**Elbow motor for a small industrial robot arm**

**Who and why**
- A robot maker needs a servo motor with a pinion, a holding brake and position feedback for the elbow of its arm.
- The arms run three shifts. Service crews swap motors on site, and a depot repairs them.
- Volume: 5,000 a year.

**Performance**
- 600 W at 3,000 rpm; top speed 5,000 rpm
- 1.91 N m continuous and 5.73 N m peak, in both directions
- Holds 1.91 N m with the power off
- Bearing life of 10,000 h at rated torque and 3,000 rpm

**Fit to the gearbox (distances ahead of the mounting face)**
- Bore 68 H7, 21 mm deep; four M6 screws on a 102 mm circle, driven from behind
- O-ring of 2.62 mm cord between diameters 76 and 84
- Pinion: 12 teeth, normal module 0.7, 20° pressure angle, 25° left-hand helix, teeth from 40 to 56 mm
- The gearbox's lip seal runs on a 19 mm diameter, anywhere from 26 to 38 mm

**Fit to the controller**
- Three-phase inverter, 200 V, 4.3 A continuous, 13 A peak
- Brake output 24 V, 0.5 A
- Inputs for a one-speed resolver (7 V, 10 kHz) and a winding over-temperature signal
- Nine-way power plug at 5.08 mm pitch; 9-pin male D-sub for signals
- The power lead leaves one side, heading toward the gearbox

**Size and mass, without leads**
- At most 150 mm behind the mounting face
- At most 50 mm from the axis to each side, 60 mm on the cable side
- At most 4 kg

**Environment and service**
- 40 °C ambient, under the arm's cover; gear oil at the front must stay out of the motor
- Insulation to IEC 60034-1
- The depot must be able to change the brake without disturbing the winding or the power lead

---

**What the pinion does to the shaft**

The torque is modest, but the pinion is tiny. Its pitch diameter is 12 × 0.7 / cos 25° = 9.27 mm, so 5.73 N m makes 2 × 5,730 / 9.27 = 1,236 N along the pitch circle. With the separating force that is 1,332 N across the shaft, plus 1,236 × tan 25° = 577 N of thrust, which reverses with the torque. At rated torque the figures are 444 N and 192 N. All of it acts 48 mm ahead of the mounting face.

The front bearing therefore belongs as far forward as the gearbox's bore allows. Centred 10 mm behind the face, it would leave an overhang of 58 mm and a moment of 77 N m. I put it inside the pilot boss, centred 4 mm ahead of the face, which leaves 44 mm and 59 N m. The rear bearing sits 105 mm further back. At rated torque the front one carries 444 × 149 / 105 = 630 N. A 6203 rated at about 9.6 kN sees 0.56 × 630 + 1.8 × 192 = 698 N, which gives about 14,000 h at 3,000 rpm. The spring behind the rear bearing adds about 60 N to forward thrust, so a motor that always thrusts forward would get only about 10,000 h. A 6003 would reach under 5,000 h.

The 6203 takes thrust both ways. It is bonded in its seat between a shoulder and a retaining ring, so reversing thrust cannot shift it there. The 6201 at the rear floats on a wave washer.

The shaft is C45, quenched and tempered. Its worst notches at peak torque are the bottom of the bored nose (1,332 N × 24.5 mm on a 15 mm section with a 10 mm bore, 122 MPa) and the 17 mm shoulder behind the front bearing, at about 115 MPa. That shoulder has a ground R0.5 fillet. Neither stress includes a notch factor, so fatigue there is still to be calculated.

**Teeth with no room for a hob**

The teeth end at 40 mm and the seal's land must begin by 38 mm. A 30 mm hob cutting 1.6 mm deep runs out over √(15² − 13.4²) = 6.7 mm, so teeth and land cannot be hobbed in one piece. The pinion becomes a separate piece of 16MnCr5, hobbed from end to end and case-hardened. On its rear 16 mm the teeth are topped to 10.02 mm and pressed with retaining compound into the shaft's nose. A hardened, ground collar of 19 mm goes over the nose for the gearbox's seal.

The pinion has no neck. The moment where it enters the nose is 1,332 N × 8 mm = 10.7 N m, and 11.9 N m when the thrust, 4.6 mm off the axis, adds to it. The core inside the tooth roots alone would see 249 MPa; with the teeth counted I estimate 185 MPa, against about 200 MPa that such a seat endures. That is too thin for an estimate, so the seat's fatigue strength, with torsion, has to be worked out before release. This is the first place to fatigue-test.

**How much motor**

I choose an 80 mm square frame, a 76 mm stator stack 40 mm long with 12 slots, and an eight-pole magnet rotor of 42 mm over its band, with a 0.5 mm air gap. Rated torque then asks for 1.91 / (2π × 0.021² × 0.04) = 17 kPa of shear at the gap.

Each tooth carries 38 turns of 0.71 mm wire, and four coils in series make a phase of 0.75 ohm. At 4.3 A the copper gives off 3 × 4.3² × 0.75 = 42 W cold. A 30 mm stack would give three quarters of the torque at the same current. Winning it back with more, thinner turns brings the heat to about 61 W in a smaller body, so I keep 40 mm.

I estimate 0.5 N m per ampere, hence 0.5 / √3 × 524 rad/s = 151 V at 5,000 rpm, which leaves the inverter some voltage to drive with. Twelve slots and eight poles cog every 15°, so the magnets lie in two rows offset by 7.5°. One rotor lamination, turned over for the second row, sets that offset.

A slimmer 70 mm frame would also fit the length, with a stack of about 52 mm. It fails on the brake, as follows.

**A brake on half an ampere**

The controller gives 12 W, so the springs must stay weak enough for a small magnet. Six springs of 34 N press an armature on a friction disc, which rubs on both faces at a mean radius of 26.25 mm. At a friction of 0.35 that holds 204 × 0.35 × 2 × 0.02625 = 3.7 N m. With the linings down to 0.18 it still holds 1.93 N m. In the 70 mm frame the radius drops to about 23 mm and the torque at that low friction to 1.69 N m. A single friction face would need twice the spring force, and I expect only about 240 N from the magnet when it is hot and the supply is low.

The rear bearing's hub reaches into the 40 mm bore of the brake, which saves some 10 mm of length. Three spacers set the 0.15 mm stroke and take the torque off the armature.

**Body and processes**

The M6 heads sit 36 mm from both centre planes. I notch the frame's corners along the whole body so that a straight key reaches them, and the ridges left beside the notches hold the four M4 tie screws. A 10 mm head has about 4 mm beside it.

One deep cast body would need draft along the stack's bore and heavy boring. I split it into an extruded 6063 shell, which has a constant section, and two A380 die castings with seats turned afterwards. Iron castings would add about 0.7 kg, most of what the mass limit leaves.

The stack is shrunk into the shell with 0.1 mm of interference. Aluminium outgrows steel and would lose that grip about 115 °C above room temperature, so a lug on the stack runs in a groove of the shell.

With 80 stator and 80 rotor sheets in each motor, 400,000 of each a year justify dies. The splined brake hub is sintered, because its spline and keyway then come out of the press. The armature and brake plate are blanked and ground, and the brake body, sleeve, collar, cap and balance plates are turned. The end insulators and cable outlet are moulded in PBT. Slot liners and wedges stand 2 mm out of the stack for creepage.

Gear oil is held by a 22 × 32 × 7 FKM lip seal in the boss. It runs on a hardened sleeve, which also clamps the bearing's inner ring.

**Leads**

The power lead enters through a moulded hood on the side. A boot moulded on its jacket is trapped in the hood's wall and takes pull and twist. Eight cores go in: three phases, earth, two for the brake and two for three thermistors in series that trip at 145 °C. The brake has its own small plug under the hood. Its leads pass the turning disc bedded in silicone on the housing's wall. The six resolver wires leave the cap unjacketed through a tied grommet, which is acceptable only because the arm covers the motor.

**Assembly and service**

The wound stator gets its shell and finished power lead first. The rotor is built, balanced and stood nose up on its rear resolver shoulder; front housing, sleeve, seal, collar and pinion are then pressed onto it, so no press force crosses a bearing's balls. The stator slides over from the rear, its 43 mm bore passing the 38 mm hub. The rear housing follows with the brake built in, and a cone on the hub leads the spline into the disc. The resolver's stator is turned to the commutation angle and clamped, and the cap closes the end.

To change a brake, the depot removes the hood and four tie screws, unplugs the brake and draws off the rear end. The cap then comes off, because the brake's three screws lie under it, and the brake's socket and leads are cut out of their glue and silicone. With the rear bearing out of its seat, the magnets pull the rotor against the stack, so a fixture must hold the shaft central while the rear end goes back on.

**Check against the brief**

- Power, torque, 5,000 rpm: to be tested, at 40 °C on the arm. With magnets at 100 °C I estimate 2.00 N m at 4.3 A and 5.74 N m at 13 A, so the peak has almost no margin. If it falls short, the stack must grow into the 16 mm of length left.
- Holding 1.91 N m: met by calculation, with 3.7 N m at a friction of 0.35. At 0.18 the margin is only 1%, which weak springs would use up, so worn linings are to be tested and their lowest friction agreed with the supplier. Release with a hot coil is to be tested, since 240 N against 204 N is thin; if it sticks, the magnet needs a larger coil.
- Bearing life: met where the torque reverses evenly, at about 13,000 h for the front bearing, the more heavily loaded one. If the thrust is always forward it is on the limit, at about 10,000 h, so that duty is to be tested, and needs a softer wave washer or a larger bearing if the robot maker confirms it.
- Gearbox interface: met, with a 68 h7 pilot 19 mm long, four holes on 102 mm, an O-ring groove from 76 to 84 mm, teeth from 40 to 56 mm and the 19 mm collar under the whole 26 to 38 mm. Controller interface: met in plugs and signals, but the brake takes all of the 0.5 A, so its coil must have at least 48 ohm cold. The tooth flanks are not honed after hardening, so noise is to be tested.
- Size: met, with 134 of 150 mm behind the face, 45 of 50 mm to the sides and 53.7 of 60 mm on the cable side.
- Mass: met, at no more than 3.3 of 4 kg.
- Oil sealing and IEC 60034-1 insulation: to be tested.
- Screws from behind: met. Brake change: met, with a fixture for the shaft. A worn pinion, however, is pressed and bonded in, so it costs a rotor rebuild.

design.py (build123d, millimetres) builds the pieces and their assembly, and ends with product, the parts list, where each made piece names the folder of its shop programs. Its other words: bodies: what moves as one, the first standing still; joins: how the copies of a body hold; joints: a tree, each at 0 in the pose drawn; after: joints that move first; stops: copies that meet at the end of a range; springs: their two ends; cables: drawn only; order: each copy with the way it comes from, and how far; show: about six seconds of the product at work; stands: false if it is held, hung or bolted down; mounted: what a wall, door or bench holds; part_of: the larger machine; in_place: wound, tied or threaded where it sits; yearly: how many are made in a year; spec: the ratings, loads, sizes and flows of such a product; drives: what moves each axis; tools: tool points with their payload; tolerances: datums, sizes and fits that matter, by piece. Part 1 of 3:

FILE: design.py
"""Elbow servo motor with helical pinion: 600 W, 80 mm frame, holding brake and resolver."""
import math

from build123d import *


# Round pieces are built about their own z, which is the motor's axis and points to the rear.
# Their x points away from the cable outlet and their y up. A station (_AT) is measured from the flange face.

# ---- Outside
AXIS_HEIGHT = 45
FLANGE, FLANGE_T, FLANGE_CORNER, FLANGE_CORNER_R = 90, 8, 7.5, 1.5
FLANGE_PCD, FLANGE_HOLE = 102, 7  # for M6 screws
EDGE_BREAK = 0.3  # on the flange's cut edges
BOSS_D, BOSS_L, BOSS_EDGE = 68, 19, 1.5  # pilot, h7
SPOT_D, SPOT_DEEP = 38, 0.2
O_GROOVE_IN, O_GROOVE_OUT, O_GROOVE_DEEP = 76, 84, 2  # for the gearbox's O-ring, 2.62 cord
BODY, NOTCH, NOTCH_R, RIDGE_R = 80, 13.5, 8, 5
SHELL_AT, SHELL_L = 16, 52
REAR_AT, REAR_L = SHELL_AT + SHELL_L, 49
EAR_T, CHANNEL_R = 5, 4
RELIEF_L, RELIEF_FROM = 5, 20
CAP_AT, CAP_L, CAP_D, CAP_DISC_D, CAP_DISC_T = REAR_AT + REAR_L, 17, 40, 76, 1.6
WIRE_HOLE, WIRE_HOLE_Z = 4.5, 9
BUSH_R, BUSH_BORE, BUSH_FLANGE, BUSH_FLANGE_T = 18.3, 2.8, 7, 1  # inside the wire hole; its bore is 0.2 under the bundle of six wires
SIGNAL_WIRE, CABLE_TIE_W, CABLE_TIE_HEAD = 1, 2.5, 4
LOOP_R, LOOP_FROM, LOOP_TO, LOOP_BEND = 17, -50, 43, 4  # the six wires' slack lies along the cap's wall between these angles, clear of the nut
TIE_X, TIE_Y, TIE_HOLE = 35.5, 22, 4.5
TIES = [(sx * TIE_X, sy * TIE_Y) for sx in (1, -1) for sy in (1, -1)]
OUTSIDE_DRAFT, NECK_DRAFT, CORE_DRAFT, RECESS_DRAFT, CAST_R = 0.7, 1.5, 3, 5, 0.8

# ---- Fits, on the diameter
SLIP, PRESS, CORE_PRESS, GLUE_PLAY, PILOT_PLAY = 0.03, 0.02, 0.06, 0.02, 0.1
BEARING_PRESS = 0.005  # the middle of k5
LEAD_IN = 0.5

# ---- Pinion and collar
TEETH, MODULE, HELIX, SHIFT, PRESSURE_ANGLE, BACKLASH = 12, 0.7, -25, 0.25, 20, 0.04
PITCH_D = TEETH * MODULE / math.cos(math.radians(HELIX))
PINION_D, ROOT_D = PITCH_D + 2 * MODULE * (1 + SHIFT), PITCH_D - 2 * MODULE * (1.25 - SHIFT)
PINION_AT, TEETH_L, CENTRE_HOLE = -56, 16, 2.6
SHANK_D, SHANK_L, SHANK_R = 10, 16, 0.3
COLLAR_AT, COLLAR_D, COLLAR_L, COLLAR_HOLE = PINION_AT + TEETH_L, 19, 15.5, 12.5
COLLAR_WALL = 1

# ---- Bearings and seal: bore, outside, width
SEAL_BORE, SEAL_D, SEAL_L, SEAL_AT = 22, 32, 7, SPOT_DEEP - BOSS_L
GARTER_D, GARTER_WIRE, GARTER_Z = 25.6, 1.4, 4.8
FRONT_BORE, FRONT_D, FRONT_L, FRONT_RING_D, FRONT_BEARING_AT = 17, 40, 12, 24.4, -10  # 6203
FRONT_EDGE, FRONT_SHOULDER_R = 0.6, 0.5  # the corner of the 6203's bore, and the shaft's fillet that it clears
FRONT_SEAT_D = FRONT_D + GLUE_PLAY  # bonded, so that the pinion's reversing thrust finds no end play
BACK_BORE, BACK_D, BACK_L, BACK_RING_D, BACK_BEARING_AT = 12, 32, 10, 18.4, 96  # 6201
SLEEVE_L, SLEEVE_LEAD_L, SLEEVE_LEAD_D = FRONT_BEARING_AT + BOSS_L, 1.2, 21.2  # a flat cone leads the seal's lip on
BORE_RING_AT, BORE_RING_T, BORE_GROOVE_D, BORE_GROOVE_W = FRONT_BEARING_AT + FRONT_L, 1.75, 42.5, 1.85  # DIN 472
WAVE_GAP, WAVE_T, WAVE_SPLIT = 1.5, 0.45, 10  # the split in degrees

# ---- Inside of the front housing
HUB_D, HUB_END, SEAL_STOP_D, SHOULDER_D = 45, 6.5, 28, 35
POCKET_IN, POCKET_D, POCKET_FLOOR, POCKET_R, RIBS, RIB_T = 48, 61, -14.5, 2, 6, 2.4
NECK_BORE, NECK_FLOOR = 72.6, 5  # it clears the stub of the end insulator's gate
SPIGOT_L, FRONT_SPIGOT_D = 2.5, 75.5
TIE_TAP_DEEP, TIE_DRILL_DEEP = 8, 10.5

# ---- Stator: 12 slots
STACK_AT, STACK_L, SHEET = 19, 40, 0.5
SHEETS = round(STACK_L / SHEET)
STATOR_D, STATOR_BORE, SHRINK = 76, 43, 0.1
SLOTS, TOOTH_W, SHOE_BACK, SLOT_MOUTH, SLOT_BOTTOM, SLOT_R = 12, 6, 23, 2.4, 34.2, 0.5
HALF_PITCH = 180 / SLOTS
LUG_ANGLE, LUG_W, LUG_H, LUG_PLAY = 70, 3, 1.1, 0.3  # a lug on the rim keys the stack to the shell
RIM_NOTCHES, RIM_NOTCH_W, RIM_NOTCH_R = (60, 120, 240, 300), 2.6, 36.5  # behind four teeth, for the end insulators' pegs
END_RING_D, END_EAR_D, END_EAR_W, PEG_L, PEG_PLAY = 71.4, 75.2, 4, 2, 0.1
LINER_T, CUFF = 0.25, 2  # liners and wedges stand out of both ends of the stack by the cuff
WEDGE_T, WEDGE_W = 0.5, 5.2
TURNS, WIRE_D, COIL_FROM, COIL_TO, COIL_GAP = 38, 0.71, 23.8, 33, 2.2  # the gap passes the winding needle; the turns take 84% of what packs beside it
SADDLE_T, SADDLE_R, CHEEK_T, CHEEK_H, CHEEK_BORE, MOULD_DRAFT = 3, 1, 1.6, 8, 43.3, 0.5
TAIL_R, TAIL_ANGLE = 29.3, 7.5
BOARD_AT, BOARD_D, BOARD_BORE, BOARD_T = STACK_AT + STACK_L + CHEEK_H, 70.4, 46, 1.6
TAIL_HOLE, LEAD_HOLE, LEAD_PAD_R = 1.1, 1.4, 25.3
PHASE_TEETH = (150, 180, 210)  # the first coil of U, V and W
SENSOR_ANGLES, SENSOR_R, BOARD_NOTCH_R = (135, 105, 75), 30, 2.5  # between U and W, W and V, V and U
EARTH_X, EARTH_Y = NOTCH + RIDGE_R - BODY / 2, BODY / 2 - RIDGE_R  # the earth screw, in the end of a ridge of the shell
EARTH_TAP_DEEP, EARTH_DRILL_DEEP, EARTH_ROOM_D, EARTH_ROOM_L, EARTH_LUG_T, EARTH_WASHER_T = 7.5, 9.5, 7, 4.5, 0.8, 1
EARTH_BARREL_OUT, EARTH_BARREL_UP, EARTH_BARREL_L = 6.4, 2.6, 4.5

# ---- Rotor: 8 poles in two rows
CORE_D, CORE_BORE, POLES, POLE_ARC, SKEW = 35, 18, 8, 41, 7.5
NIB_W, NIB_H = 1.1, 0.8  # between the magnets
TONGUE_W, TONGUE_R, CORE_KEYWAY_W, CORE_KEYWAY_R = 2.9, 8, 3, 7.8  # a tongue in each lamination's bore runs in a keyway
MAGNET_D, BAND_D, GLUE = 41.6, 42, 0.04
MAGNET_PLAY = 0.2  # end room between a balance plate and the other row's nibs; a row is stacked 19.8 to 20.3 high
MAGNET_L = STACK_L / 2 - MAGNET_PLAY  # ground to 0.1 under at most, and never over
PLATE_D, PLATE_T = 39.5, 3

# ---- Brake: spring-applied, 24 V
BRAKE_WATTS = 12
BRAKE_D, BRAKE_BORE, BRAKE_L, BRAKE_SEAT_AT = 69, 40, 20, 107
WINDOW_IN, WINDOW_OUT, WINDOW_DEEP = 46, 56, 14.8  # the coil's groove
BRAKE_PCD, LEAD_SLOT_W, LEAD_SLOT_FROM, LEAD_SLOT_R = 62, 12, 27.9, 3
LEAD_BED_R, LEAD_BEND = 34.9, 3  # the brake's leads pass the disc on the housing's wall
STROKE, ARMATURE_T, DISC_T, BRAKE_PLATE_T = 0.15, 4.8, 3, 2.8
BRAKE_RING_D = 68.5  # armature and plate
BRAKE_AT = BRAKE_SEAT_AT - BRAKE_L
ARMATURE_AT = BRAKE_AT - STROKE - ARMATURE_T
DISC_AT = ARMATURE_AT - DISC_T
BRAKE_PLATE_AT = DISC_AT - BRAKE_PLATE_T
SPACER_D, SPACER_L, SPACER_NOTCH, NOTCH_PCD = 5.5, DISC_T + ARMATURE_T + STROKE, 5.8, BRAKE_PCD - 0.6
SPRINGS, SPRING_D, SPRING_WIRE, SPRING_COILS, SPRING_FREE = 6, 4.2, 0.8, 13, 18.3  # 34 N each
SPRING_POCKET, SPRING_POCKET_DEEP, SPRING_START = 4.5, 14, 30
SPRING_L = SPRING_POCKET_DEEP + STROKE
BRAKE_TAP_DEEP = 8
DISC_D, SPLINES, SPLINE_D, SPLINE_ROOT, SPLINE_TIP_W, SPLINE_ROOT_W, SPLINE_PLAY = 55.5, 18, 38, 34, 2, 3.6, 0.15
LINING_D, DISC_RELIEF = 49.5, 0.4  # the disc rubs outside this diameter only
DISC_LEAD_D, DISC_LEAD_L, HUB_NOSE_D, HUB_NOSE_L = 36, 0.4, 31, 3  # cones that lead the hub into the disc
HUB_AT, HUB_L, HUB_BORE, HUB_PLAY, KEYWAY_PLAY = 75, 12, 15, 0.2, 0.04
KEY_W, KEY_L, KEYWAY_DEEP, HUB_KEYWAY_DEEP = 5, 10, 3, 2.3  # DIN 6885 A
HUB_RING_T, HUB_GROOVE_D, HUB_GROOVE_W = 1, 14.3, 1.1  # DIN 471

# ---- Resolver, size 15
RESOLVER_AT, RESOLVER_L, RESOLVER_D, RESOLVER_BORE, RESOLVER_ROTOR_D, RESOLVER_SHAFT = 109.5, 15, 36.8, 21, 20.4, 9.5
RESOLVER_RIM, CLAMP_PCD, CLAMP_START, CLAMP_D, CLAMP_T = 3, 43, 60, 9, 0.8
NUT_THREAD, NUT_PITCH, NUT_AT = 8, 1, RESOLVER_AT + RESOLVER_L
SMALL_KEY_W, SMALL_KEY_L, SMALL_KEYWAY_DEEP, ROTOR_KEYWAY_DEEP, SMALL_KEY_AT = 3, 8, 1.8, 1.4, 116  # DIN 6885 A

# ---- Shaft
NOSE_AT, NOSE_D, NECK_AT, NECK_R = COLLAR_AT, 15, -20.5, 0.8
SHAFT_D, SHAFT_END, NOSE_BORE_DEEP = 21, 131, SHANK_L + 0.5
PLATE_AT = STACK_AT - PLATE_T

# ---- Inside of the rear housing, measured from its joint face
REAR_BORE, BORE_DRAFT, BRAKE_PILOT_L, BRAKE_PAD_D, BRAKE_PAD_H = 72.4, 1.5, 4, 54, 0.5
BRAKE_SEAT = BRAKE_SEAT_AT - REAR_AT
BACK_HUB_D, BACK_HUB_FROM, LIP_D = 38, BACK_BEARING_AT - REAR_AT - 1, 26
BACK_SEAT = BACK_BEARING_AT + BACK_L + WAVE_GAP - REAR_AT
RESOLVER_SEAT = RESOLVER_AT - REAR_AT
CLAMP_NIP = 0.15  # the resolver's rim stands so far proud, and the clamp washers bear on it
CLAMP_FACE, CLAMP_RING_D = RESOLVER_SEAT + RESOLVER_RIM - CLAMP_NIP, 53
RECESS_D, RECESS_FLOOR = 69.6, 43.8
CAP_PILOT_D, CAP_PILOT_L, CAP_PCD, CAP_START, CAP_BOSS_D, CAP_WALL = 71.6, 1.5, 63, 90, 8, 1.3
CAP_RIM_GAP = 0.1  # the cap seats on the bosses under its screws
WINDOW_W, WINDOW_L = 11, 6  # the leads' way in
RIDGE_ANGLE, RIDGE_POCKET_R, RIDGE_POCKET_W = 59, 38, 9

# ---- Cable outlet
OUTLET_AT, OUTLET_L, OUTLET_W, OUTLET_TOP_W, OUTLET_H, OUTLET_SKIRT = 57, 20, 27, 21, 12.7, 6
OUTLET_CORNER, OUTLET_DRAFT, OUTLET_WALL = 4.5, 1, 1.8
OUTLET_SCREW_X, OUTLET_SCREW_Y, OUTLET_POCKET_W, OUTLET_FOOT, OUTLET_HOLE = 15, 10.5, 5.8, 2.7, 2.9
BOOT_H, BOOT_L = 6, 4.5
BOOT_NECK, BOOT_SQUEEZE, BOOT_GROOVE, BOOT_END, BOOT_FLANGE_W = 9, 0.1, 2, 4, 13
GASKET_T, GASKET_GAP, GASKET_RIM, GASKET_WINDOW_W = 1.5, 1, 3, 9.6
OUTLET_PAD_D, GASKET_NOTCH = 5, 5.4  # two pads take the screws' force and set the gasket's squeeze
LEAD_D, SHRINK_D, SLEEVE_D = 7.5, 8.5, 5
LABEL_L, LABEL_W, LABEL_T = 49, 38, 0.1

# ---- Plugs
DSUB_L, DSUB_W, DSUB_HOLES, DSUB_PITCH, DSUB_ROWS, DSUB_BACK = 30.8, 12.5, 25, 2.77, 2.84, 9  # IEC 60807, shell size E
PLUG_W, PLUG_L, PLUG_HOOD_W, PLUG_HOOD_L, PLUG_PITCH, PLUG_FLOOR = 16.4, 33.5, 18.4, 9, 5.08, 26
DSUB_PINS = [((k - 2) * DSUB_PITCH, -DSUB_ROWS / 2) for k in range(5)] + [((k - 1.5) * DSUB_PITCH, DSUB_ROWS / 2) for k in range(4)]
PLUG_WAYS = [(i * PLUG_PITCH, j * PLUG_PITCH) for j in (1, 0, -1) for i in (-1, 0, 1)]
PLUG_PINS = PLUG_WAYS[:3] + PLUG_WAYS[4:]
SOCKET_T, SOCKET_W, SOCKET_L, SOCKET_DEEP, SOCKET_WALL, SOCKET_PITCH, SOCKET_Y, BRAKE_PLUG_L = 3.4, 4.4, 7, 3.5, 0.5, 1.25, -2.5, 3  # the brake's, under the outlet

# ---- Screws
M3_CLEAR, M3_CSK, M3_CORE, M4_CORE = 3.4, 6.9, 2.5, 3.3
TIE_L, LOCK_WASHER_T = 65, 1.2

ON_FACE = (Align.CENTER, Align.CENTER, Align.MIN)
UNDER_FACE = (Align.CENTER, Align.CENTER, Align.MAX)


def tan(degrees):
    return math.tan(math.radians(degrees))


def polar(radius, degrees):
    return radius * math.cos(math.radians(degrees)), radius * math.sin(math.radians(degrees))


def circle_of(pcd, count, start=0):
    return [polar(pcd / 2, start + k * 360 / count) for k in range(count)]


def looking_down(z):
    """A plane at that height whose normal points to -z; what is symmetric about x lies on it unchanged."""
    return Plane((0, 0, z), x_dir=(1, 0, 0), z_dir=(0, 0, -1))


def outline(corners, plane=Plane.XY):
    """A polygon through corners (x, y) or (x, y, radius)."""
    with BuildSketch(plane) as sketch:
        with BuildLine():
            Polyline([c[:2] for c in corners], close=True)
        make_face()
        for x, y, radius in (c for c in corners if len(c) > 2):
            fillet(sketch.vertices().sort_by_distance((x, y, 0))[0], radius)
    return sketch.sketch


def section(corners):
    """Half section of a round piece through corners (diameter, z); a third figure chamfers an outside corner and rounds an inside one; a negative one rounds either."""
    points = [Vector(c[0] / 2, c[1]) for c in corners]
    sense = sum(a.cross(b).Z for a, b in zip(points, points[1:] + points[:1]))
    drawn = []
    for k, (corner, here) in enumerate(zip(corners, points)):
        back, on = (points[k - 1] - here).normalized(), (points[(k + 1) % len(points)] - here).normalized()
        if len(corner) == 2:
            drawn.append((here.X, here.Y))
        elif corner[2] > 0 and on.cross(back).Z * sense > 0:
            drawn += [tuple(here + way * corner[2])[:2] for way in (back, on)]
        else:
            drawn.append((here.X, here.Y, abs(corner[2])))
    return outline(drawn, Plane.XZ)


def drafted(sketch, amount, angle, end_radius=0.0):
    """The sketch, extruded along its normal, with sides that lean in by the angle and, if asked, a rounded far end."""
    solids = []
    for face in sketch.faces():
        with BuildPart() as part:
            extrude(face, amount)
            draft([f for f in part.faces() if abs(f.normal_at().dot(face.normal_at())) < 0.5], Plane(face), angle)
            if end_radius:
                fillet(part.faces().sort_by(Axis((0, 0, 0), face.normal_at()))[-1].edges(), end_radius)
        solids.append(part.part)
    return solids


def ring(bore, outside, length, edge=0.0):
    """The corners of a plain ring that stands on z = 0."""
    return [(d, z, edge) if edge else (d, z) for d, z in ((bore, 0), (outside, 0), (outside, length), (bore, length))]


def four_times(quarter):
    return [(x * c - y * s, x * s + y * c, r) for c, s in ((1, 0), (0, 1), (-1, 0), (0, -1)) for x, y, r in quarter]


def body_corners(grow=0.0):
    """The 80 mm frame: a square with a rounded notch at each corner for the flange screws' key."""
    side, wall = BODY / 2 + grow, BODY / 2 - NOTCH + grow
    return four_times([(side, wall, RIDGE_R + grow), (wall, wall, NOTCH_R - grow), (wall, side, RIDGE_R + grow)])


def flange_corners(grow=0.0):
    side, flat = FLANGE / 2 + grow, FLANGE / 2 - FLANGE_CORNER + grow * tan(22.5)
    return four_times([(side, flat, FLANGE_CORNER_R + grow), (flat, side, FLANGE_CORNER_R + grow)])


# ======== Housings

def ridge_pockets(mouth, depth):
    """They core out four of the frame's eight ridges from the inside, from the plane of a housing's mouth"""
    with BuildSketch(mouth) as mouths:
        for angle in (RIDGE_ANGLE, 180 - RIDGE_ANGLE, 180 + RIDGE_ANGLE, -RIDGE_ANGLE):
            with Locations(polar(RIDGE_POCKET_R - 2, angle)):
                SlotCenterToCenter(4, RIDGE_POCKET_W, angle)
    return drafted(mouths.sketch, depth, BORE_DRAFT, CAST_R)


def front_pockets():
    return ridge_pockets(looking_down(SHELL_AT + SPIGOT_L), SHELL_AT + SPIGOT_L - NECK_FLOOR)


def rear_pockets():
    """One of them is widened at its mouth for the earth screw"""
    mouth = Plane.XY.offset(-SPIGOT_L)
    with BuildSketch(mouth) as earth_room:
        with Locations((EARTH_X, EARTH_Y)):
            Circle(EARTH_ROOM_D / 2)
    return ridge_pockets(mouth, SPIGOT_L + BRAKE_SEAT + BRAKE_PAD_H) + drafted(earth_room.sketch, SPIGOT_L + EARTH_ROOM_L, CORE_DRAFT, CAST_R)


FRONT_BORE_CORNERS = [
    (SEAL_D, SEAL_AT, LEAD_IN), (SEAL_D, SEAL_AT + SEAL_L), (SEAL_STOP_D, SEAL_AT + SEAL_L),
    (SEAL_STOP_D, FRONT_BEARING_AT - 0.6), (SHOULDER_D, FRONT_BEARING_AT - 0.6), (SHOULDER_D, FRONT_BEARING_AT), (FRONT_SEAT_D, FRONT_BEARING_AT),
    (FRONT_SEAT_D, HUB_END, LEAD_IN)]


def make_front_housing():
    """Die casting: pilot boss, flange and neck, with the seats of the seal and the locating bearing."""
    with BuildPart() as part:
        add(drafted(outline(flange_corners()), FLANGE_T, NECK_DRAFT))
        neck_l = SHELL_AT - FLANGE_T
        add(drafted(outline(body_corners(neck_l * tan(NECK_DRAFT)), Plane.XY.offset(FLANGE_T)), neck_l, NECK_DRAFT))
        fillet(part.faces().filter_by(Plane.XY).sort_by(Axis.Z)[1].inner_wires()[0].edges(), CAST_R)
        revolve(section([(0, -BOSS_L), (BOSS_D, -BOSS_L, -BOSS_EDGE), (BOSS_D, 0, 0.4), (O_GROOVE_IN, 0), (O_GROOVE_IN, 1), (0, 1)]), Axis.Z)
        revolve(section([(0, SHELL_AT), (FRONT_SPIGOT_D - SLIP, SHELL_AT), (FRONT_SPIGOT_D - SLIP, SHELL_AT + SPIGOT_L, LEAD_IN), (0, SHELL_AT + SPIGOT_L)]), Axis.Z)
        # cored room for the coil heads, and pockets between the ribs round the bearing hub
        top = SHELL_AT + SPIGOT_L
        revolve(section([(0, top), (0, HUB_END), (HUB_D, HUB_END), (HUB_D + 2 * (HUB_END - NECK_FLOOR) * tan(RECESS_DRAFT), NECK_FLOOR, CAST_R),
                         (NECK_BORE - 2 * (top - NECK_FLOOR) * tan(CORE_DRAFT), NECK_FLOOR, CAST_R), (NECK_BORE, top)]), Axis.Z, mode=Mode.SUBTRACT)
        add(front_pockets(), mode=Mode.SUBTRACT)
        with BuildSketch(looking_down(NECK_FLOOR), mode=Mode.PRIVATE) as pockets:
            Circle(POCKET_D / 2)
            Circle(POCKET_IN / 2, mode=Mode.SUBTRACT)
            with PolarLocations(POCKET_D / 2, RIBS):
                Rectangle(POCKET_D - POCKET_IN + 2, RIB_T, mode=Mode.SUBTRACT)
            fillet(pockets.vertices(), POCKET_R)
        add(drafted(pockets.sketch, NECK_FLOOR - POCKET_FLOOR, BORE_DRAFT, CAST_R), mode=Mode.SUBTRACT)
        with Locations((0, 0, -BOSS_L)):
            Cylinder(SPOT_D / 2, SPOT_DEEP, align=ON_FACE, mode=Mode.SUBTRACT)
        # seal seat, bearing seat and the retaining ring's groove
        revolve(section([(0, SEAL_AT), (SEAL_D + 2 * LEAD_IN, SEAL_AT), (SEAL_D, SEAL_AT + LEAD_IN), *FRONT_BORE_CORNERS[1:-1],
                         (FRONT_SEAT_D, HUB_END - LEAD_IN), (FRONT_SEAT_D + 2 * LEAD_IN, HUB_END), (0, HUB_END)]), Axis.Z, mode=Mode.SUBTRACT)
        with Locations((0, 0, BORE_RING_AT)):
            Cylinder(BORE_GROOVE_D / 2, BORE_GROOVE_W, align=ON_FACE, mode=Mode.SUBTRACT)
        revolve(section(ring(O_GROOVE_IN, O_GROOVE_OUT, O_GROOVE_DEEP)), Axis.Z, mode=Mode.SUBTRACT)
        with PolarLocations(FLANGE_PCD / 2, 4, 45):
            Cylinder(FLANGE_HOLE / 2, FLANGE_T, align=ON_FACE, mode=Mode.SUBTRACT)
        # broken edges: both mouths of the four holes, the flange face's outline and the rims of its groove
        mouths = part.edges(Select.LAST).filter_by(GeomType.CIRCLE).group_by(Axis.Z)[-1]
        land, face = part.faces().filter_by(Plane.XY).filter_by_position(Axis.Z, -EDGE_BREAK, EDGE_BREAK).sort_by(SortBy.AREA)
        chamfer(mouths + face.edges() + land.outer_wire().edges(), EDGE_BREAK)
        with Locations([(x, y, SHELL_AT) for x, y in TIES]):  # M4
            Cylinder(2, TIE_TAP_DEEP, align=UNDER_FACE, mode=Mode.SUBTRACT)
            Cylinder(M4_CORE / 2, TIE_DRILL_DEEP, align=UNDER_FACE, mode=Mode.SUBTRACT)
    return part.part


SHELL_BORE_CORNERS = [(FRONT_SPIGOT_D + 0.6, 0), (FRONT_SPIGOT_D, 0.3), (FRONT_SPIGOT_D, STACK_AT - SHELL_AT), (STATOR_D, STACK_AT - SHELL_AT),
                      (STATOR_D, SHELL_L - LEAD_IN), (STATOR_D + 2 * LEAD_IN, SHELL_L)]


def stack_lug(play=0.0):
    """The lug on the stack's rim or, with play, its groove in the shell"""
    with BuildSketch() as sketch:
        with PolarLocations(STATOR_D / 2, 1, LUG_ANGLE):
            RectangleRounded(2 * (LUG_H + play), LUG_W + play, 0.4)
    return sketch.sketch


def make_stator_shell():
    """A length of extrusion, bored to shrink on the stack, which stops on a small step and is keyed in a groove."""
    with BuildPart() as part:
        extrude(outline(body_corners()), SHELL_L, dir=(0, 0, 1))
        revolve(section([(0, 0), *SHELL_BORE_CORNERS, (0, SHELL_L)]), Axis.Z, mode=Mode.SUBTRACT)
        extrude(stack_lug(LUG_PLAY), SHELL_L, mode=Mode.SUBTRACT)
        with Locations(TIES):
            Cylinder(TIE_HOLE / 2, SHELL_L, align=ON_FACE, mode=Mode.SUBTRACT)
        with Locations((EARTH_X, EARTH_Y, SHELL_L)):  # M3
            Cylinder(1.5, EARTH_TAP_DEEP, align=UNDER_FACE, mode=Mode.SUBTRACT)
            Cylinder(M3_CORE / 2, EARTH_DRILL_DEEP, align=UNDER_FACE, mode=Mode.SUBTRACT)
    return part.part


def rear_outside(length):
    """The rear housing's skin from its joint face on: the frame, four channels for the tie screws, and the relief of the lower ridge."""
    with BuildPart() as part:
        add(drafted(outline(body_corners()), length, OUTSIDE_DRAFT))
        radius = CHANNEL_R + (length - EAR_T) * tan(OUTSIDE_DRAFT)
        with BuildSketch(looking_down(length), mode=Mode.PRIVATE) as channels:
            with Locations([(x + math.copysign(CHANNEL_R, x), y + math.copysign(CHANNEL_R, y)) for x, y in TIES]):
                RectangleRounded(2 * (radius + CHANNEL_R), 2 * (radius + CHANNEL_R), radius)
        add(drafted(channels.sketch, length - EAR_T, OUTSIDE_DRAFT), mode=Mode.SUBTRACT)
        sweep_angle = 2 * math.degrees(math.acos(RELIEF_FROM / (CAP_DISC_D / 2)))
        start = REAR_L - RELIEF_L
        relief = section([(CAP_DISC_D + 2 * RELIEF_L * tan(CORE_DRAFT), start), (2 * BODY, start), (2 * BODY, length), (CAP_DISC_D - 2 * (length - REAR_L) * tan(CORE_DRAFT), length)])
        revolve(relief.rotate(Axis.Z, 270 - sweep_angle / 2), Axis.Z, sweep_angle, mode=Mode.SUBTRACT)
    return part.part


def lead_window():
    """The leads' way in: a notch in the rear housing's mouth, under the outlet"""
    with BuildPart() as part:
        with BuildSketch(Plane.XY.offset(-SPIGOT_L)):
            with Locations((-BODY / 2 + 2, 0)):
                Rectangle(10, WINDOW_W + 2 * (WINDOW_L + SPIGOT_L) * tan(CORE_DRAFT))
        extrude(amount=WINDOW_L + SPIGOT_L, taper=CORE_DRAFT)
    return part.part


def rear_casting(stock=0.0):
    """The rear housing without its holes; stock is left on the faces that take the cap."""
    floor, pilot = BRAKE_SEAT + BRAKE_PAD_H, BRAKE_SEAT - BRAKE_PILOT_L
    cap_seat, end = REAR_L - CAP_PILOT_L + stock, REAR_L + stock
    with BuildPart() as part:
        add(rear_outside(end))
        revolve(section([(0, -SPIGOT_L), (STATOR_D - SLIP, -SPIGOT_L, LEAD_IN), (STATOR_D - SLIP, 0), (0, 0)]), Axis.Z)
        # brake room, with a pilot and a raised seat for the brake, and the bearing hub
        revolve(section([(0, -SPIGOT_L), (REAR_BORE, -SPIGOT_L), (REAR_BORE - (pilot - 1 + SPIGOT_L) * 2 * tan(BORE_DRAFT), pilot - 1), (BRAKE_D, pilot),
                         (BRAKE_D, BRAKE_SEAT), (BRAKE_PAD_D, BRAKE_SEAT), (BRAKE_PAD_D - 2 * BRAKE_PAD_H, floor),
                         (BACK_HUB_D + (floor - BACK_HUB_FROM) * 2 * tan(CORE_DRAFT / 2), floor, 0.8), (BACK_HUB_D, BACK_HUB_FROM),
                         (BACK_D + 2 * LEAD_IN, BACK_HUB_FROM), (BACK_D, BACK_HUB_FROM + LEAD_IN), (BACK_D, BACK_SEAT), (LIP_D, BACK_SEAT),
                         (LIP_D, RESOLVER_SEAT), (0, RESOLVER_SEAT)]), Axis.Z, mode=Mode.SUBTRACT)
        # resolver seat, clamp face and the recess under the cap
        revolve(section([(0, RESOLVER_SEAT), (RESOLVER_D + SLIP, RESOLVER_SEAT), (RESOLVER_D + SLIP, CLAMP_FACE - 0.3), (RESOLVER_D + SLIP + 0.6, CLAMP_FACE),
                         (CLAMP_RING_D, CLAMP_FACE), (CLAMP_RING_D + 2 * (CLAMP_FACE - RECESS_FLOOR), RECESS_FLOOR), (RECESS_D, RECESS_FLOOR, 0.8),
                         (RECESS_D + (cap_seat - RECESS_FLOOR) * 2 * tan(RECESS_DRAFT), cap_seat), (CAP_PILOT_D - 2 * stock, cap_seat), (CAP_PILOT_D - 1.5 * stock, end), (0, end)]),
                Axis.Z, mode=Mode.SUBTRACT)
        with BuildSketch(Plane.XY.offset(RECESS_FLOOR - 0.5)):
            with PolarLocations(CAP_PCD / 2 + 0.5, 3, CAP_START):
                Circle(CAP_BOSS_D / 2)
        extrude(amount=cap_seat - RECESS_FLOOR + 0.5, taper=RECESS_DRAFT)
        add([lead_window(), *rear_pockets()], mode=Mode.SUBTRACT)
    return part.part


def make_rear_housing():
    """Die-cast cup: it holds the brake and the floating bearing, and on its back the resolver."""
    with BuildPart() as part:
        add(rear_casting())
        with Locations(TIES):
            Cylinder(TIE_HOLE / 2, EAR_T, align=ON_FACE, mode=Mode.SUBTRACT)
        with Locations((0, 0, BRAKE_SEAT - 0.5)):
            with PolarLocations(BRAKE_PCD / 2, 3):
                Cylinder(M3_CLEAR / 2, REAR_L, align=ON_FACE, mode=Mode.SUBTRACT)
            with Locations(*circle_of(CLAMP_PCD, 3, CLAMP_START), *circle_of(CAP_PCD, 3, CAP_START)):  # M3
                Cylinder(1.5, REAR_L, align=ON_FACE, mode=Mode.SUBTRACT)
        with BuildSketch(Plane.YZ.offset(-BODY / 2)):  # M2.5, for the outlet
            with Locations([(y, OUTLET_AT + OUTLET_SCREW_X - REAR_AT) for y in (OUTLET_SCREW_Y, -OUTLET_SCREW_Y)]):
                Circle(1.25)
        extrude(amount=8, mode=Mode.SUBTRACT)
    return part.part


CAP_CORNERS = [(0, CAP_L), (CAP_D, CAP_L, 0.4), (CAP_D, CAP_DISC_T, 0.4), (CAP_DISC_D, CAP_DISC_T, 0.3), (CAP_DISC_D, CAP_RIM_GAP), (CAP_PILOT_D - PILOT_PLAY, CAP_RIM_GAP),
               (CAP_PILOT_D - PILOT_PLAY, -CAP_PILOT_L, 0.3), (CAP_D - 2 * CAP_WALL, -CAP_PILOT_L, 0.3), (CAP_D - 2 * CAP_WALL, CAP_L - CAP_WALL, 0.4), (0, CAP_L - CAP_WALL)]


def make_sensor_cap():
    """Bright turned hat over the resolver, with the hole for its six wires."""
    with BuildPart() as part:
        revolve(section(CAP_CORNERS), Axis.Z)
        with Locations((0, 0, CAP_DISC_T)):
            with PolarLocations(CAP_PCD / 2, 3, CAP_START):
                CounterSinkHole(M3_CLEAR / 2, M3_CSK / 2, CAP_DISC_T + CAP_PILOT_L, 90)
        with BuildSketch(Plane.ZX):
            with Locations((WIRE_HOLE_Z, 0)):
                Circle(WIRE_HOLE / 2)
        extrude(amount=CAP_D, mode=Mode.SUBTRACT)
    return part.part


# ======== Stator

def on_flank(x, inset=0.0):
    """Where a slot's flank, moved into the slot by inset, lies at x."""
    return x, x * tan(HALF_PITCH) - (TOOTH_W / 2 + inset) / polar(1, HALF_PITCH)[0]


def mirrored(half):
    return [(p[0], -p[1], *p[2:]) for p in half] + half[::-1]


def slot_corners():
    """One slot about the x axis, open into the bore."""
    return mirrored([(STATOR_BORE / 2 - 1, SLOT_MOUTH / 2), (SHOE_BACK, SLOT_MOUTH / 2), (*on_flank(SHOE_BACK), SLOT_R), (*on_flank(SLOT_BOTTOM), SLOT_R)])


def rim_notch_corners():
    return mirrored([(STATOR_D / 2 + 1, RIM_NOTCH_W / 2), (RIM_NOTCH_R, RIM_NOTCH_W / 2, 0.3)])


def make_stator_lamination():
    with BuildPart() as part:
        with BuildSketch():
            Circle((STATOR_D + SHRINK) / 2)
            add(stack_lug())
            Circle(STATOR_BORE / 2, mode=Mode.SUBTRACT)
            with PolarLocations(0, SLOTS, HALF_PITCH):
                add(outline(slot_corners()), mode=Mode.SUBTRACT)
            with Locations([Rot(0, 0, angle) for angle in RIM_NOTCHES]):
                add(outline(rim_notch_corners()), mode=Mode.SUBTRACT)
        extrude(amount=SHEET)
    return part.part


def liner_corners(inset):
    """The backs of both shoes, the slot's flanks and its bottom, moved inward by inset."""
    radius = SLOT_R + LINER_T - inset
    return mirrored([(SHOE_BACK + inset, SLOT_MOUTH / 2), (*on_flank(SHOE_BACK + inset, inset), radius), (*on_flank(SLOT_BOTTOM - inset, inset), radius)])


def make_slot_liner():
    """Film that lines the whole slot up to its mouth; its cuffs overlap the end insulators, for 2 mm of creepage to the iron."""
    with BuildPart() as part:
        extrude(outline(liner_corners(0) + liner_corners(LINER_T)[::-1]), STACK_L + 2 * CUFF, dir=(0, 0, 1))
    return part.part


def make_slot_wedge():
    """A strip that is pushed in behind the liner's lips after winding, and shuts the slot's mouth."""
    with BuildPart() as part:
        Box(STACK_L + 2 * CUFF, WEDGE_W, WEDGE_T, align=(Align.MIN, Align.CENTER, Align.MIN))
    return part.part


def shoe_cheek():
    """It stands on a tooth's shoe, and its step holds the turns off the wedges' way."""
    def beside_slot(x, y):
        c, s = polar(1, HALF_PITCH)
        return x * c + y * s, x * s - y * c

    with BuildSketch() as sketch:
        add(outline(mirrored([beside_slot(STATOR_BORE / 2 - 1, SLOT_MOUTH / 2), beside_slot(SHOE_BACK, SLOT_MOUTH / 2), beside_slot(*on_flank(SHOE_BACK)), (COIL_FROM, TOOTH_W / 2)])))
        Circle(CHEEK_BORE / 2, mode=Mode.SUBTRACT)
    return sketch.sketch


def make_end_insulator():
    """One ring for each end of the stack: a saddle between two cheeks on each tooth, and four ears whose pegs enter the stack's rim."""
    lean = SADDLE_T * tan(MOULD_DRAFT)
    with BuildPart() as tooth:
        saddle = [(-TOOTH_W / 2, 0), (TOOTH_W / 2, 0), (TOOTH_W / 2 - lean, SADDLE_T, SADDLE_R), (lean - TOOTH_W / 2, SADDLE_T, SADDLE_R)]
        extrude(outline(saddle, Plane.YZ.offset(SHOE_BACK)), END_RING_D / 2 - 0.2 - SHOE_BACK, dir=(1, 0, 0))
        with BuildSketch(mode=Mode.PRIVATE) as cheeks:
            add(shoe_cheek())
            with Locations((COIL_TO + CHEEK_T / 2, 0)):
                Rectangle(CHEEK_T, TOOTH_W)
        add(drafted(cheeks.sketch, CHEEK_H, MOULD_DRAFT))
    with BuildPart() as part:
        with BuildSketch(mode=Mode.PRIVATE) as rim:
            Circle(END_RING_D / 2)
            with Locations([Rot(0, 0, angle) for angle in RIM_NOTCHES]):
                Rectangle(END_EAR_D / 2, END_EAR_W, align=(Align.MIN, Align.CENTER))
            RegularPolygon(SLOT_BOTTOM, SLOTS, major_radius=False, mode=Mode.SUBTRACT)
        add(drafted(rim.sketch, SADDLE_T, MOULD_DRAFT))
        with PolarLocations(0, SLOTS):
            add(tooth.part)
        with BuildSketch(looking_down(0), mode=Mode.PRIVATE) as pegs:
            with Locations([Rot(0, 0, angle) * Pos(END_EAR_D / 2, 0) for angle in RIM_NOTCHES]):
                RectangleRounded(END_EAR_D / 2 - RIM_NOTCH_R - PEG_PLAY / 2, RIM_NOTCH_W - PEG_PLAY, 0.3, align=(Align.MAX, Align.CENTER))
        add(drafted(pegs.sketch, PEG_L, CORE_DRAFT))
    return part.part


def make_coil():
    """Wound round a tooth that lies along x, with both ends standing up through the board; its turns are one solid"""
    inner_w, inner_l = TOOTH_W + 2 * LINER_T, STACK_L + 2 * SADDLE_T
    with BuildPart() as part:
        for x in (COIL_FROM, COIL_TO):
            build = x * tan(HALF_PITCH) - COIL_GAP / 2 / polar(1, HALF_PITCH)[0] - inner_w / 2
            with BuildSketch(Plane.YZ.offset(x)):
                with Locations((0, STACK_L / 2)):
                    RectangleRounded(inner_w + 2 * build, inner_l + 2 * build, SADDLE_R + build)
        loft()
        with BuildSketch(Plane.YZ.offset(COIL_FROM)):
            with Locations((0, STACK_L / 2)):
                RectangleRounded(inner_w, inner_l, SADDLE_R)
        extrude(amount=COIL_TO - COIL_FROM, mode=Mode.SUBTRACT)
        with Locations([(*polar(TAIL_R, side * TAIL_ANGLE), STACK_L + SADDLE_T) for side in (1, -1)]):
            Cylinder(WIRE_D / 2, CHEEK_H - SADDLE_T + BOARD_T + 0.8, align=ON_FACE)
    return part.part


def make_connection_board():
    """Ring board that joins the 24 coil ends in star; the notch passes the thermistor's leads."""
    with BuildPart() as part:
        with BuildSketch():
            Circle(BOARD_D / 2)
            Circle(BOARD_BORE / 2, mode=Mode.SUBTRACT)
            with Locations(polar(BOARD_D / 2, SENSOR_ANGLES[0])):
                Circle(BOARD_NOTCH_R, mode=Mode.SUBTRACT)
            with PolarLocations(TAIL_R, 2 * SLOTS, TAIL_ANGLE):
                Circle(TAIL_HOLE / 2, mode=Mode.SUBTRACT)
            with Locations([polar(LEAD_PAD_R, tooth - TAIL_ANGLE) for tooth in PHASE_TEETH]):
                Circle(LEAD_HOLE / 2, mode=Mode.SUBTRACT)
        extrude(amount=BOARD_T)
    return part.part


def make_thermistor():
    """One of three flat PTC probes in series, each in a slot between two phases."""
    with BuildPart() as part:
        Box(3.5, COIL_GAP, 12, align=UNDER_FACE)
    return part.part


# ======== Rotor

HUB_RING_AT = HUB_AT + HUB_L + HUB_PLAY
KEY_AT = HUB_AT + HUB_L / 2
COLLAR_SEAT, FRONT_SEAT, CORE_SEAT = NOSE_D + PRESS, FRONT_BORE + BEARING_PRESS, CORE_BORE + CORE_PRESS
HUB_SEAT, BACK_SEAT_D, RESOLVER_SEAT_D = HUB_BORE - SLIP, BACK_BORE + BEARING_PRESS, RESOLVER_SHAFT - GLUE_PLAY
CORE_SEAT_END = STACK_AT + STACK_L + PLATE_T + 1
SHAFT_CORNERS = [
    (COLLAR_HOLE - PILOT_PLAY, NOSE_AT, 0.2), (COLLAR_HOLE - PILOT_PLAY, NOSE_AT + COLLAR_WALL), (COLLAR_SEAT, NOSE_AT + COLLAR_WALL, 0.4), (COLLAR_SEAT, NECK_AT, NECK_R),
    (FRONT_SEAT, NECK_AT, 0.15), (FRONT_SEAT, BORE_RING_AT, FRONT_SHOULDER_R), (SHAFT_D, BORE_RING_AT, 0.3), (SHAFT_D, PLATE_AT, 0.3),
    (CORE_SEAT, PLATE_AT), (CORE_SEAT, CORE_SEAT_END), (CORE_BORE - 0.2, CORE_SEAT_END + 1),
    (CORE_BORE - 0.2, HUB_AT, 0.2), (HUB_SEAT, HUB_AT), (HUB_SEAT, BACK_BEARING_AT, 0.3), (BACK_SEAT_D, BACK_BEARING_AT),
    (BACK_SEAT_D, RESOLVER_AT, 0.3), (RESOLVER_SEAT_D, RESOLVER_AT), (RESOLVER_SEAT_D, NUT_AT - 2, 0.3),
    (NUT_THREAD, NUT_AT - 2), (NUT_THREAD, SHAFT_END, 0.7)]
# middle, length, width and the height of the floor above the axis; all three lie in one line, so that magnets and resolver keep their angle
KEYWAYS = {"core": ((STACK_AT + HUB_AT) / 2, HUB_AT - STACK_AT + CORE_KEYWAY_W, CORE_KEYWAY_W, CORE_KEYWAY_R),
           "hub": (KEY_AT, KEY_L, KEY_W, HUB_BORE / 2 - KEYWAY_DEEP),
           "resolver": (SMALL_KEY_AT, SMALL_KEY_L, SMALL_KEY_W, RESOLVER_SHAFT / 2 - SMALL_KEYWAY_DEEP)}


def make_shaft():
    """Its origin lies at the flange face. From the front: seats of collar, sleeve and bearing, core, brake hub, rear bearing and resolver."""
    with BuildPart() as part:
        revolve(section([(0, NOSE_AT), *SHAFT_CORNERS, (0, SHAFT_END)]), Axis.Z)
        with Locations(looking_down(NOSE_AT)):  # the pinion's seat
            CounterSinkHole(SHANK_D / 2, SHANK_D / 2 + SHANK_R, NOSE_BORE_DEEP, 90)
        with Locations((0, 0, HUB_RING_AT)):
            add(Solid.revolve(section(ring(HUB_GROOVE_D, SHAFT_D, HUB_GROOVE_W)).face(), 360, Axis.Z), mode=Mode.SUBTRACT)
        for middle, length, width, floor in KEYWAYS.values():
            with BuildSketch(Plane.ZX.offset(floor)):
                with Locations((middle, 0)):
                    SlotOverall(length, width)
            extrude(amount=SHAFT_D / 2, mode=Mode.SUBTRACT)
    return part.part


def tooth_section():
    """The pinion's teeth square to its axis: involute flanks between root and tip circle."""
    slant = math.atan(tan(PRESSURE_ANGLE) / math.cos(math.radians(HELIX)))
    base = PITCH_D / 2 * math.cos(slant)
    involute = lambda angle: math.tan(angle) - angle
    half = (math.pi / 2 + 2 * SHIFT * tan(PRESSURE_ANGLE) - BACKLASH / MODULE) / TEETH + involute(slant)
    radii = [base + (PINION_D / 2 - base) * k / 5 for k in range(6)]
    flank = [(r, math.degrees(half - involute(math.acos(base / r)))) for r in radii]
    with BuildSketch() as sketch:
        with BuildLine():
            for k in range(TEETH):
                middle, gap = k * 360 / TEETH, (k + 0.5) * 360 / TEETH
                rising, falling = ([polar(r, middle + side * a) for r, a in flank] for side in (-1, 1))
                Spline(rising)
                ThreePointArc(rising[-1], polar(PINION_D / 2, middle), falling[-1])
                Spline(falling)
                floor = [polar(ROOT_D / 2, gap + side * (gap - middle - flank[0][1] - 1.5)) for side in (-1, 0, 1)]
                Line(falling[0], floor[0])
                ThreePointArc(floor)
                Line(floor[2], polar(base, 2 * gap - middle - flank[0][1]))
        make_face()
    return sketch.sketch


SHANK, PINION_L, CENTRE_DEEP = SHANK_D + PRESS, TEETH_L + SHANK_L, CENTRE_HOLE / 2 / tan(30)
PINION_CORNERS = [(PINION_D, 0, 0.3), (PINION_D, TEETH_L), (SHANK, TEETH_L, SHANK_R), (SHANK, PINION_L, LEAD_IN)]


def make_pinion():
    """Left-hand helical teeth, hobbed from end to end so that no neck weakens it; on the shank they are topped, and grip the shaft's bore like a knurl.
    The flanks stay as hobbed and are not honed after hardening"""
    twist = math.degrees(PINION_L * tan(HELIX) / (PITCH_D / 2))
    clear = PINION_D + 1
    with BuildPart() as part:
        add(Solid.extrude_linear_with_rotation(tooth_section().face(), (0, 0, 0), (0, 0, PINION_L), twist))
        revolve(section([(PINION_D - 0.6, 0), (clear, 0), (clear, 0.8)]), Axis.Z, mode=Mode.SUBTRACT)
        revolve(section([(clear, TEETH_L), (SHANK, TEETH_L, -SHANK_R), (SHANK, PINION_L - LEAD_IN), (SHANK - 2 * LEAD_IN, PINION_L), (clear, PINION_L)]), Axis.Z, mode=Mode.SUBTRACT)
        with Locations(Plane.XY, looking_down(PINION_L)):
            Cone(CENTRE_HOLE / 2, 0, CENTRE_DEEP, align=ON_FACE, mode=Mode.SUBTRACT)
    return part.part


COLLAR_CORNERS = [(COLLAR_HOLE, 0), (COLLAR_D, 0, 0.7), (COLLAR_D, COLLAR_L, 0.3), (NOSE_D, COLLAR_L, LEAD_IN), (NOSE_D, COLLAR_WALL, 0.3), (COLLAR_HOLE, COLLAR_WALL)]


def make_collar():
    """Hard, ground face for the gearbox's lip seal; it also rings the shaft's bored nose."""
    with BuildPart() as part:
        revolve(section(COLLAR_CORNERS), Axis.Z)
    return part.part


SLEEVE_BORE = FRONT_BORE - PRESS
SLEEVE_CORNERS = [(SLEEVE_BORE, 0, 0.4), (SLEEVE_LEAD_D, 0), (SEAL_BORE, SLEEVE_LEAD_L), (SEAL_BORE, SLEEVE_L - SLEEVE_LEAD_L), (SLEEVE_LEAD_D, SLEEVE_L), (SLEEVE_BORE, SLEEVE_L, 0.4)]


def make_seal_sleeve():
    """Hard, ground face for the motor's own seal, alike at both ends; it also holds the bearing's inner ring."""
    with BuildPart() as part:
        revolve(section(SLEEVE_CORNERS), Axis.Z)
    return part.part


def make_rotor_lamination():
    """Nibs space the magnets. They stand half the skew off the tongue, so that the second row's laminations are the same ones turned over"""
    with BuildPart() as part:
        with BuildSketch():
            Circle(CORE_D / 2)
            with PolarLocations(CORE_D / 2, POLES, SKEW / 2):
                RectangleRounded(2 * NIB_H, NIB_W, 0.25)
            Circle(CORE_BORE / 2, mode=Mode.SUBTRACT)
            with Locations((0, TONGUE_R)):
                RectangleRounded(TONGUE_W, 3, 0.25, align=(Align.CENTER, Align.MIN))
        extrude(amount=SHEET)
    return part.part


PLATE_CORNERS = [(CORE_BORE, 0, LEAD_IN), (PLATE_D, 0, 0.3), (PLATE_D, PLATE_T), (CORE_BORE, PLATE_T)]


def make_balance_plate():
    with BuildPart() as part:
        revolve(section(PLATE_CORNERS), Axis.Z)
    return part.part


def make_magnet():
    with BuildPart() as part:
        revolve(section(ring(CORE_D + GLUE, MAGNET_D, MAGNET_L)), Axis.Z, POLE_ARC)
    return part.part


def make_magnet_band():
    with BuildPart() as part:
        revolve(section(ring(MAGNET_D, BAND_D, STACK_L)), Axis.Z)
    return part.part


# ======== Brake

def spline_corners(play=0.0):
    """Straight-flanked spline; play moves each flank outward."""
    corners = []
    for k in range(SPLINES):
        c, s = polar(1, k * 360 / SPLINES)
        root, tip = (SPLINE_ROOT / 2 + play, SPLINE_ROOT_W / 2 + play * 0.8), (SPLINE_D / 2 + play, SPLINE_TIP_W / 2 + play * 0.7)
        corners += [(x * c - y * s, x * s + y * c) for x, y in ((root[0], -root[1]), (tip[0], -tip[1]), tip, root)]
    return corners


HUB_NOSE = [(HUB_NOSE_D, HUB_L), (SPLINE_D + 1, HUB_L - HUB_NOSE_L)]


def hub_face():
    with BuildSketch() as face:
        Polygon(*spline_corners(), align=None)
        fillet(face.vertices(), 0.4)
        Circle(HUB_BORE / 2, mode=Mode.SUBTRACT)
        RectangleRounded(KEY_W + KEYWAY_PLAY, HUB_BORE / 2 + HUB_KEYWAY_DEEP, 0.2, align=(Align.CENTER, Align.MIN), mode=Mode.SUBTRACT)
    return face.sketch


def make_brake_hub():
    """The cone on its rear end starts well inside the disc's teeth, and leads the spline in."""
    with BuildPart() as part:
        extrude(hub_face(), HUB_L, dir=(0, 0, 1))
        revolve(section([*HUB_NOSE, (SPLINE_D + 1, HUB_L)]), Axis.Z, mode=Mode.SUBTRACT)
    return part.part

def make_friction_disc(stock=0.0):
    """Splined web with a raised lining on each side; stock is left on the linings for facing."""
    foot = LINING_D - 2 * (DISC_RELIEF + stock)
    side = [(SPLINE_ROOT, DISC_RELIEF + DISC_LEAD_L), (DISC_LEAD_D, DISC_RELIEF), (foot, DISC_RELIEF), (LINING_D, -stock), (DISC_D, -stock)]
    with BuildPart() as part:
        revolve(section([*side, *[(d, DISC_T - z) for d, z in side[::-1]]]), Axis.Z)
        with BuildSketch() as spline:
            Polygon(*spline_corners(SPLINE_PLAY), align=None)
            fillet(spline.vertices(), 0.4)
        extrude(amount=DISC_T, mode=Mode.SUBTRACT)
    return part.part


def lead_slot_corners():
    """The slot in the brake's rim that passes its leads."""
    return [(-LEAD_SLOT_FROM, -LEAD_SLOT_W / 2, LEAD_SLOT_R), (-LEAD_SLOT_FROM, LEAD_SLOT_W / 2, LEAD_SLOT_R), (-BRAKE_D / 2 - 2, LEAD_SLOT_W / 2), (-BRAKE_D / 2 - 2, -LEAD_SLOT_W / 2)]


BRAKE_BODY_CORNERS = [(BRAKE_BORE, 0, 0.3), (BRAKE_D - PILOT_PLAY, 0, 0.3), (BRAKE_D - PILOT_PLAY, BRAKE_L, 0.7), (BRAKE_BORE, BRAKE_L, 0.5)]
BODY_SLOT_FROM = WINDOW_OUT / 2 - 1.5


def make_brake_body():
    """Pot magnet: coil groove, six spring pockets, three holes tapped from both ends, and the lead slot, which opens the groove."""
    with BuildPart() as part:
        revolve(section(BRAKE_BODY_CORNERS), Axis.Z)
        revolve(section(ring(WINDOW_IN, WINDOW_OUT, WINDOW_DEEP)), Axis.Z, mode=Mode.SUBTRACT)
        with Locations((LEAD_SLOT_FROM - BODY_SLOT_FROM, 0)):
            add(Solid.extrude(outline(lead_slot_corners()).face(), (0, 0, BRAKE_L)), mode=Mode.SUBTRACT)
        with PolarLocations(BRAKE_PCD / 2, SPRINGS, SPRING_START):
            Cylinder(SPRING_POCKET / 2, SPRING_POCKET_DEEP, align=ON_FACE, mode=Mode.SUBTRACT)
        with PolarLocations(BRAKE_PCD / 2, 3):  # M3
            Cylinder(M3_CORE / 2, BRAKE_L, align=ON_FACE, mode=Mode.SUBTRACT)
            with Locations((0, 0, 0), (0, 0, BRAKE_L - BRAKE_TAP_DEEP)):
                Cylinder(1.5, BRAKE_TAP_DEEP, align=ON_FACE, mode=Mode.SUBTRACT)
    return part.part


def make_armature():
    """Three notches slide on the spacers and hand them the braking torque."""
    with BuildPart() as part:
        with BuildSketch():
            Circle(BRAKE_RING_D / 2)
            Circle(BRAKE_BORE / 2, mode=Mode.SUBTRACT)
            add(outline(lead_slot_corners()), mode=Mode.SUBTRACT)
            with PolarLocations(NOTCH_PCD / 2 + SPACER_NOTCH / 2, 3):
                SlotCenterToCenter(SPACER_NOTCH, SPACER_NOTCH, mode=Mode.SUBTRACT)
        extrude(amount=ARMATURE_T)
    return part.part


def make_brake_plate():
    with BuildPart() as part:
        with BuildSketch():
            Circle(BRAKE_RING_D / 2)
            Circle(BRAKE_BORE / 2, mode=Mode.SUBTRACT)
            add(outline(lead_slot_corners()), mode=Mode.SUBTRACT)
            with PolarLocations(BRAKE_PCD / 2, 3):
                Circle(M3_CLEAR / 2, mode=Mode.SUBTRACT)
        extrude(amount=BRAKE_PLATE_T)
    return part.part


SPACER_CORNERS = [(3.2, 0), (SPACER_D, 0, 0.2), (SPACER_D, SPACER_L, 0.2), (3.2, SPACER_L)]


def make_brake_spacer():
    with BuildPart() as part:
        revolve(section(SPACER_CORNERS), Axis.Z)
    return part.part


def make_brake_spring():
    """The room that the coiled spring takes"""
    with BuildPart() as part:
        revolve(section(ring(SPRING_D - 2 * SPRING_WIRE, SPRING_D, SPRING_L)), Axis.Z)
    return part.part


def make_brake_coil():
    with BuildPart() as part:
        revolve(section(ring(WINDOW_IN + 0.2, WINDOW_OUT - 0.2, WINDOW_DEEP - 0.8, 0.5)), Axis.Z)
    return part.part


# ======== Cable outlet: x runs to the rear, z away from the motor

def outlet_corners():
    return [(0, -OUTLET_W / 2, 0.8), (OUTLET_L, -OUTLET_W / 2, OUTLET_CORNER), (OUTLET_L, OUTLET_W / 2, OUTLET_CORNER), (0, OUTLET_W / 2, 0.8)]


def outlet_room_corners(wall):
    """The room inside, which narrows between the screw pockets."""
    wide, narrow = OUTLET_TOP_W / 2 + 0.6 - wall / 3, OUTLET_SCREW_Y - OUTLET_POCKET_W / 2 - OUTLET_WALL
    step = OUTLET_SCREW_X - OUTLET_POCKET_W / 2 - wall
    half = [(wall, wide, 1), (step, wide, 1), (step, narrow, 1), (OUTLET_L - wall, narrow, 1)]
    return mirrored(half)


def outlet_outside():
    with BuildPart() as part:
        add(drafted(outline(outlet_corners()), OUTLET_H, OUTLET_DRAFT))
        slope = (OUTLET_W - OUTLET_TOP_W) / 2 / (OUTLET_H - OUTLET_SKIRT)
        foot = OUTLET_TOP_W / 2 + OUTLET_H * slope
        gable = [(-foot, 0), (foot, 0), (OUTLET_TOP_W / 2, OUTLET_H, 0.8), (-OUTLET_TOP_W / 2, OUTLET_H, 0.8)]
        extrude(outline(gable, Plane.YZ), OUTLET_L, dir=(1, 0, 0), mode=Mode.INTERSECT)
        width = OUTLET_POCKET_W + 2 * (OUTLET_H - OUTLET_FOOT) * tan(OUTLET_DRAFT)
        with BuildSketch(looking_down(OUTLET_H), mode=Mode.PRIVATE) as pockets:
            with Locations([(OUTLET_SCREW_X, side * (OUTLET_SCREW_Y + 3)) for side in (1, -1)]):
                SlotCenterToCenter(6, width, 90)
        add(drafted(pockets.sketch, OUTLET_H - OUTLET_FOOT, OUTLET_DRAFT), mode=Mode.SUBTRACT)
    return part.part


def outlet_room():
    with BuildPart() as part:
        add(drafted(outline(outlet_room_corners(OUTLET_WALL)), OUTLET_H - 1.6, OUTLET_DRAFT))
        top = OUTLET_TOP_W / 2 - 1.2
        gable = [(-top - 5, 0), (top + 5, 0), (top, OUTLET_H - 1.6, 0.8), (-top, OUTLET_H - 1.6, 0.8)]
        extrude(outline(gable, Plane.YZ), OUTLET_L, dir=(1, 0, 0), mode=Mode.INTERSECT)
    return part.part


def boot_slot(plane, squeeze=0.0):
    """An arch about the lead's axis, open toward the motor"""
    with BuildSketch(plane) as sketch:
        Circle(BOOT_NECK / 2 + squeeze)
        Trapezoid(BOOT_NECK + 2 * squeeze + 2 * BOOT_H * tan(CORE_DRAFT), BOOT_H, 90 - CORE_DRAFT, align=(Align.CENTER, Align.MAX))
    return sketch.sketch


BOOT_PLANE = Plane.YZ.shift_origin((0, 0, BOOT_H))


def make_cable_outlet():
    """Moulded hood that turns the power lead toward the flange; it goes on last, over the boot's neck."""
    with BuildPart() as part:
        add(outlet_outside())
        add(outlet_room(), mode=Mode.SUBTRACT)
        extrude(boot_slot(BOOT_PLANE), 2 * OUTLET_WALL, mode=Mode.SUBTRACT)
        with Locations([(OUTLET_SCREW_X, side * OUTLET_SCREW_Y, -GASKET_GAP) for side in (1, -1)]):
            Cone(OUTLET_PAD_D / 2 - GASKET_GAP * tan(CORE_DRAFT), OUTLET_PAD_D / 2, GASKET_GAP, align=ON_FACE)
            Cylinder(OUTLET_HOLE / 2, GASKET_GAP + OUTLET_FOOT, align=ON_FACE, mode=Mode.SUBTRACT)
    return part.part


GASKET_WINDOW = [(x, side * GASKET_WINDOW_W / 2, 1) for x, side in ((GASKET_RIM, -1), (OUTLET_L - GASKET_RIM, -1), (OUTLET_L - GASKET_RIM, 1), (GASKET_RIM, 1))]


def make_outlet_gasket():
    with BuildPart() as part:
        with BuildSketch():
            add(outline(outlet_corners()))
            add(outline(GASKET_WINDOW), mode=Mode.SUBTRACT)
            with Locations([(OUTLET_SCREW_X, side * (OUTLET_SCREW_Y + 2)) for side in (1, -1)]):
                SlotCenterToCenter(4, GASKET_NOTCH, 90, mode=Mode.SUBTRACT)
        extrude(amount=GASKET_T)
    return part.part


def make_cable_boot():
    """Strain relief, moulded onto the lead's jacket and fused with it; z runs into the outlet. Flare and flange hand push and pull to the outlet's wall, and the arched neck the twist."""
    with BuildPart() as part:
        for z, high, wide in ((-BOOT_L, LEAD_D + 1.3, LEAD_D + 1.3), (-BOOT_L / 2, 10.4, 9.6), (0, 15.5, 11)):
            with BuildSketch(Plane.XY.offset(z)):
                Ellipse(high / 2, wide / 2)
        loft()
        extrude(boot_slot(Plane.XY, BOOT_SQUEEZE), BOOT_GROOVE)
        with BuildSketch(Plane.XY.offset(BOOT_GROOVE)):
            with Locations((0, -BOOT_H)):
                RectangleRounded(BOOT_FLANGE_W, BOOT_H + BOOT_NECK / 2 + 0.5, 1, align=(Align.CENTER, Align.MIN))
        extrude(amount=BOOT_END - BOOT_GROOVE)
        Cylinder(LEAD_D / 2, 20, mode=Mode.SUBTRACT)
    return part.part
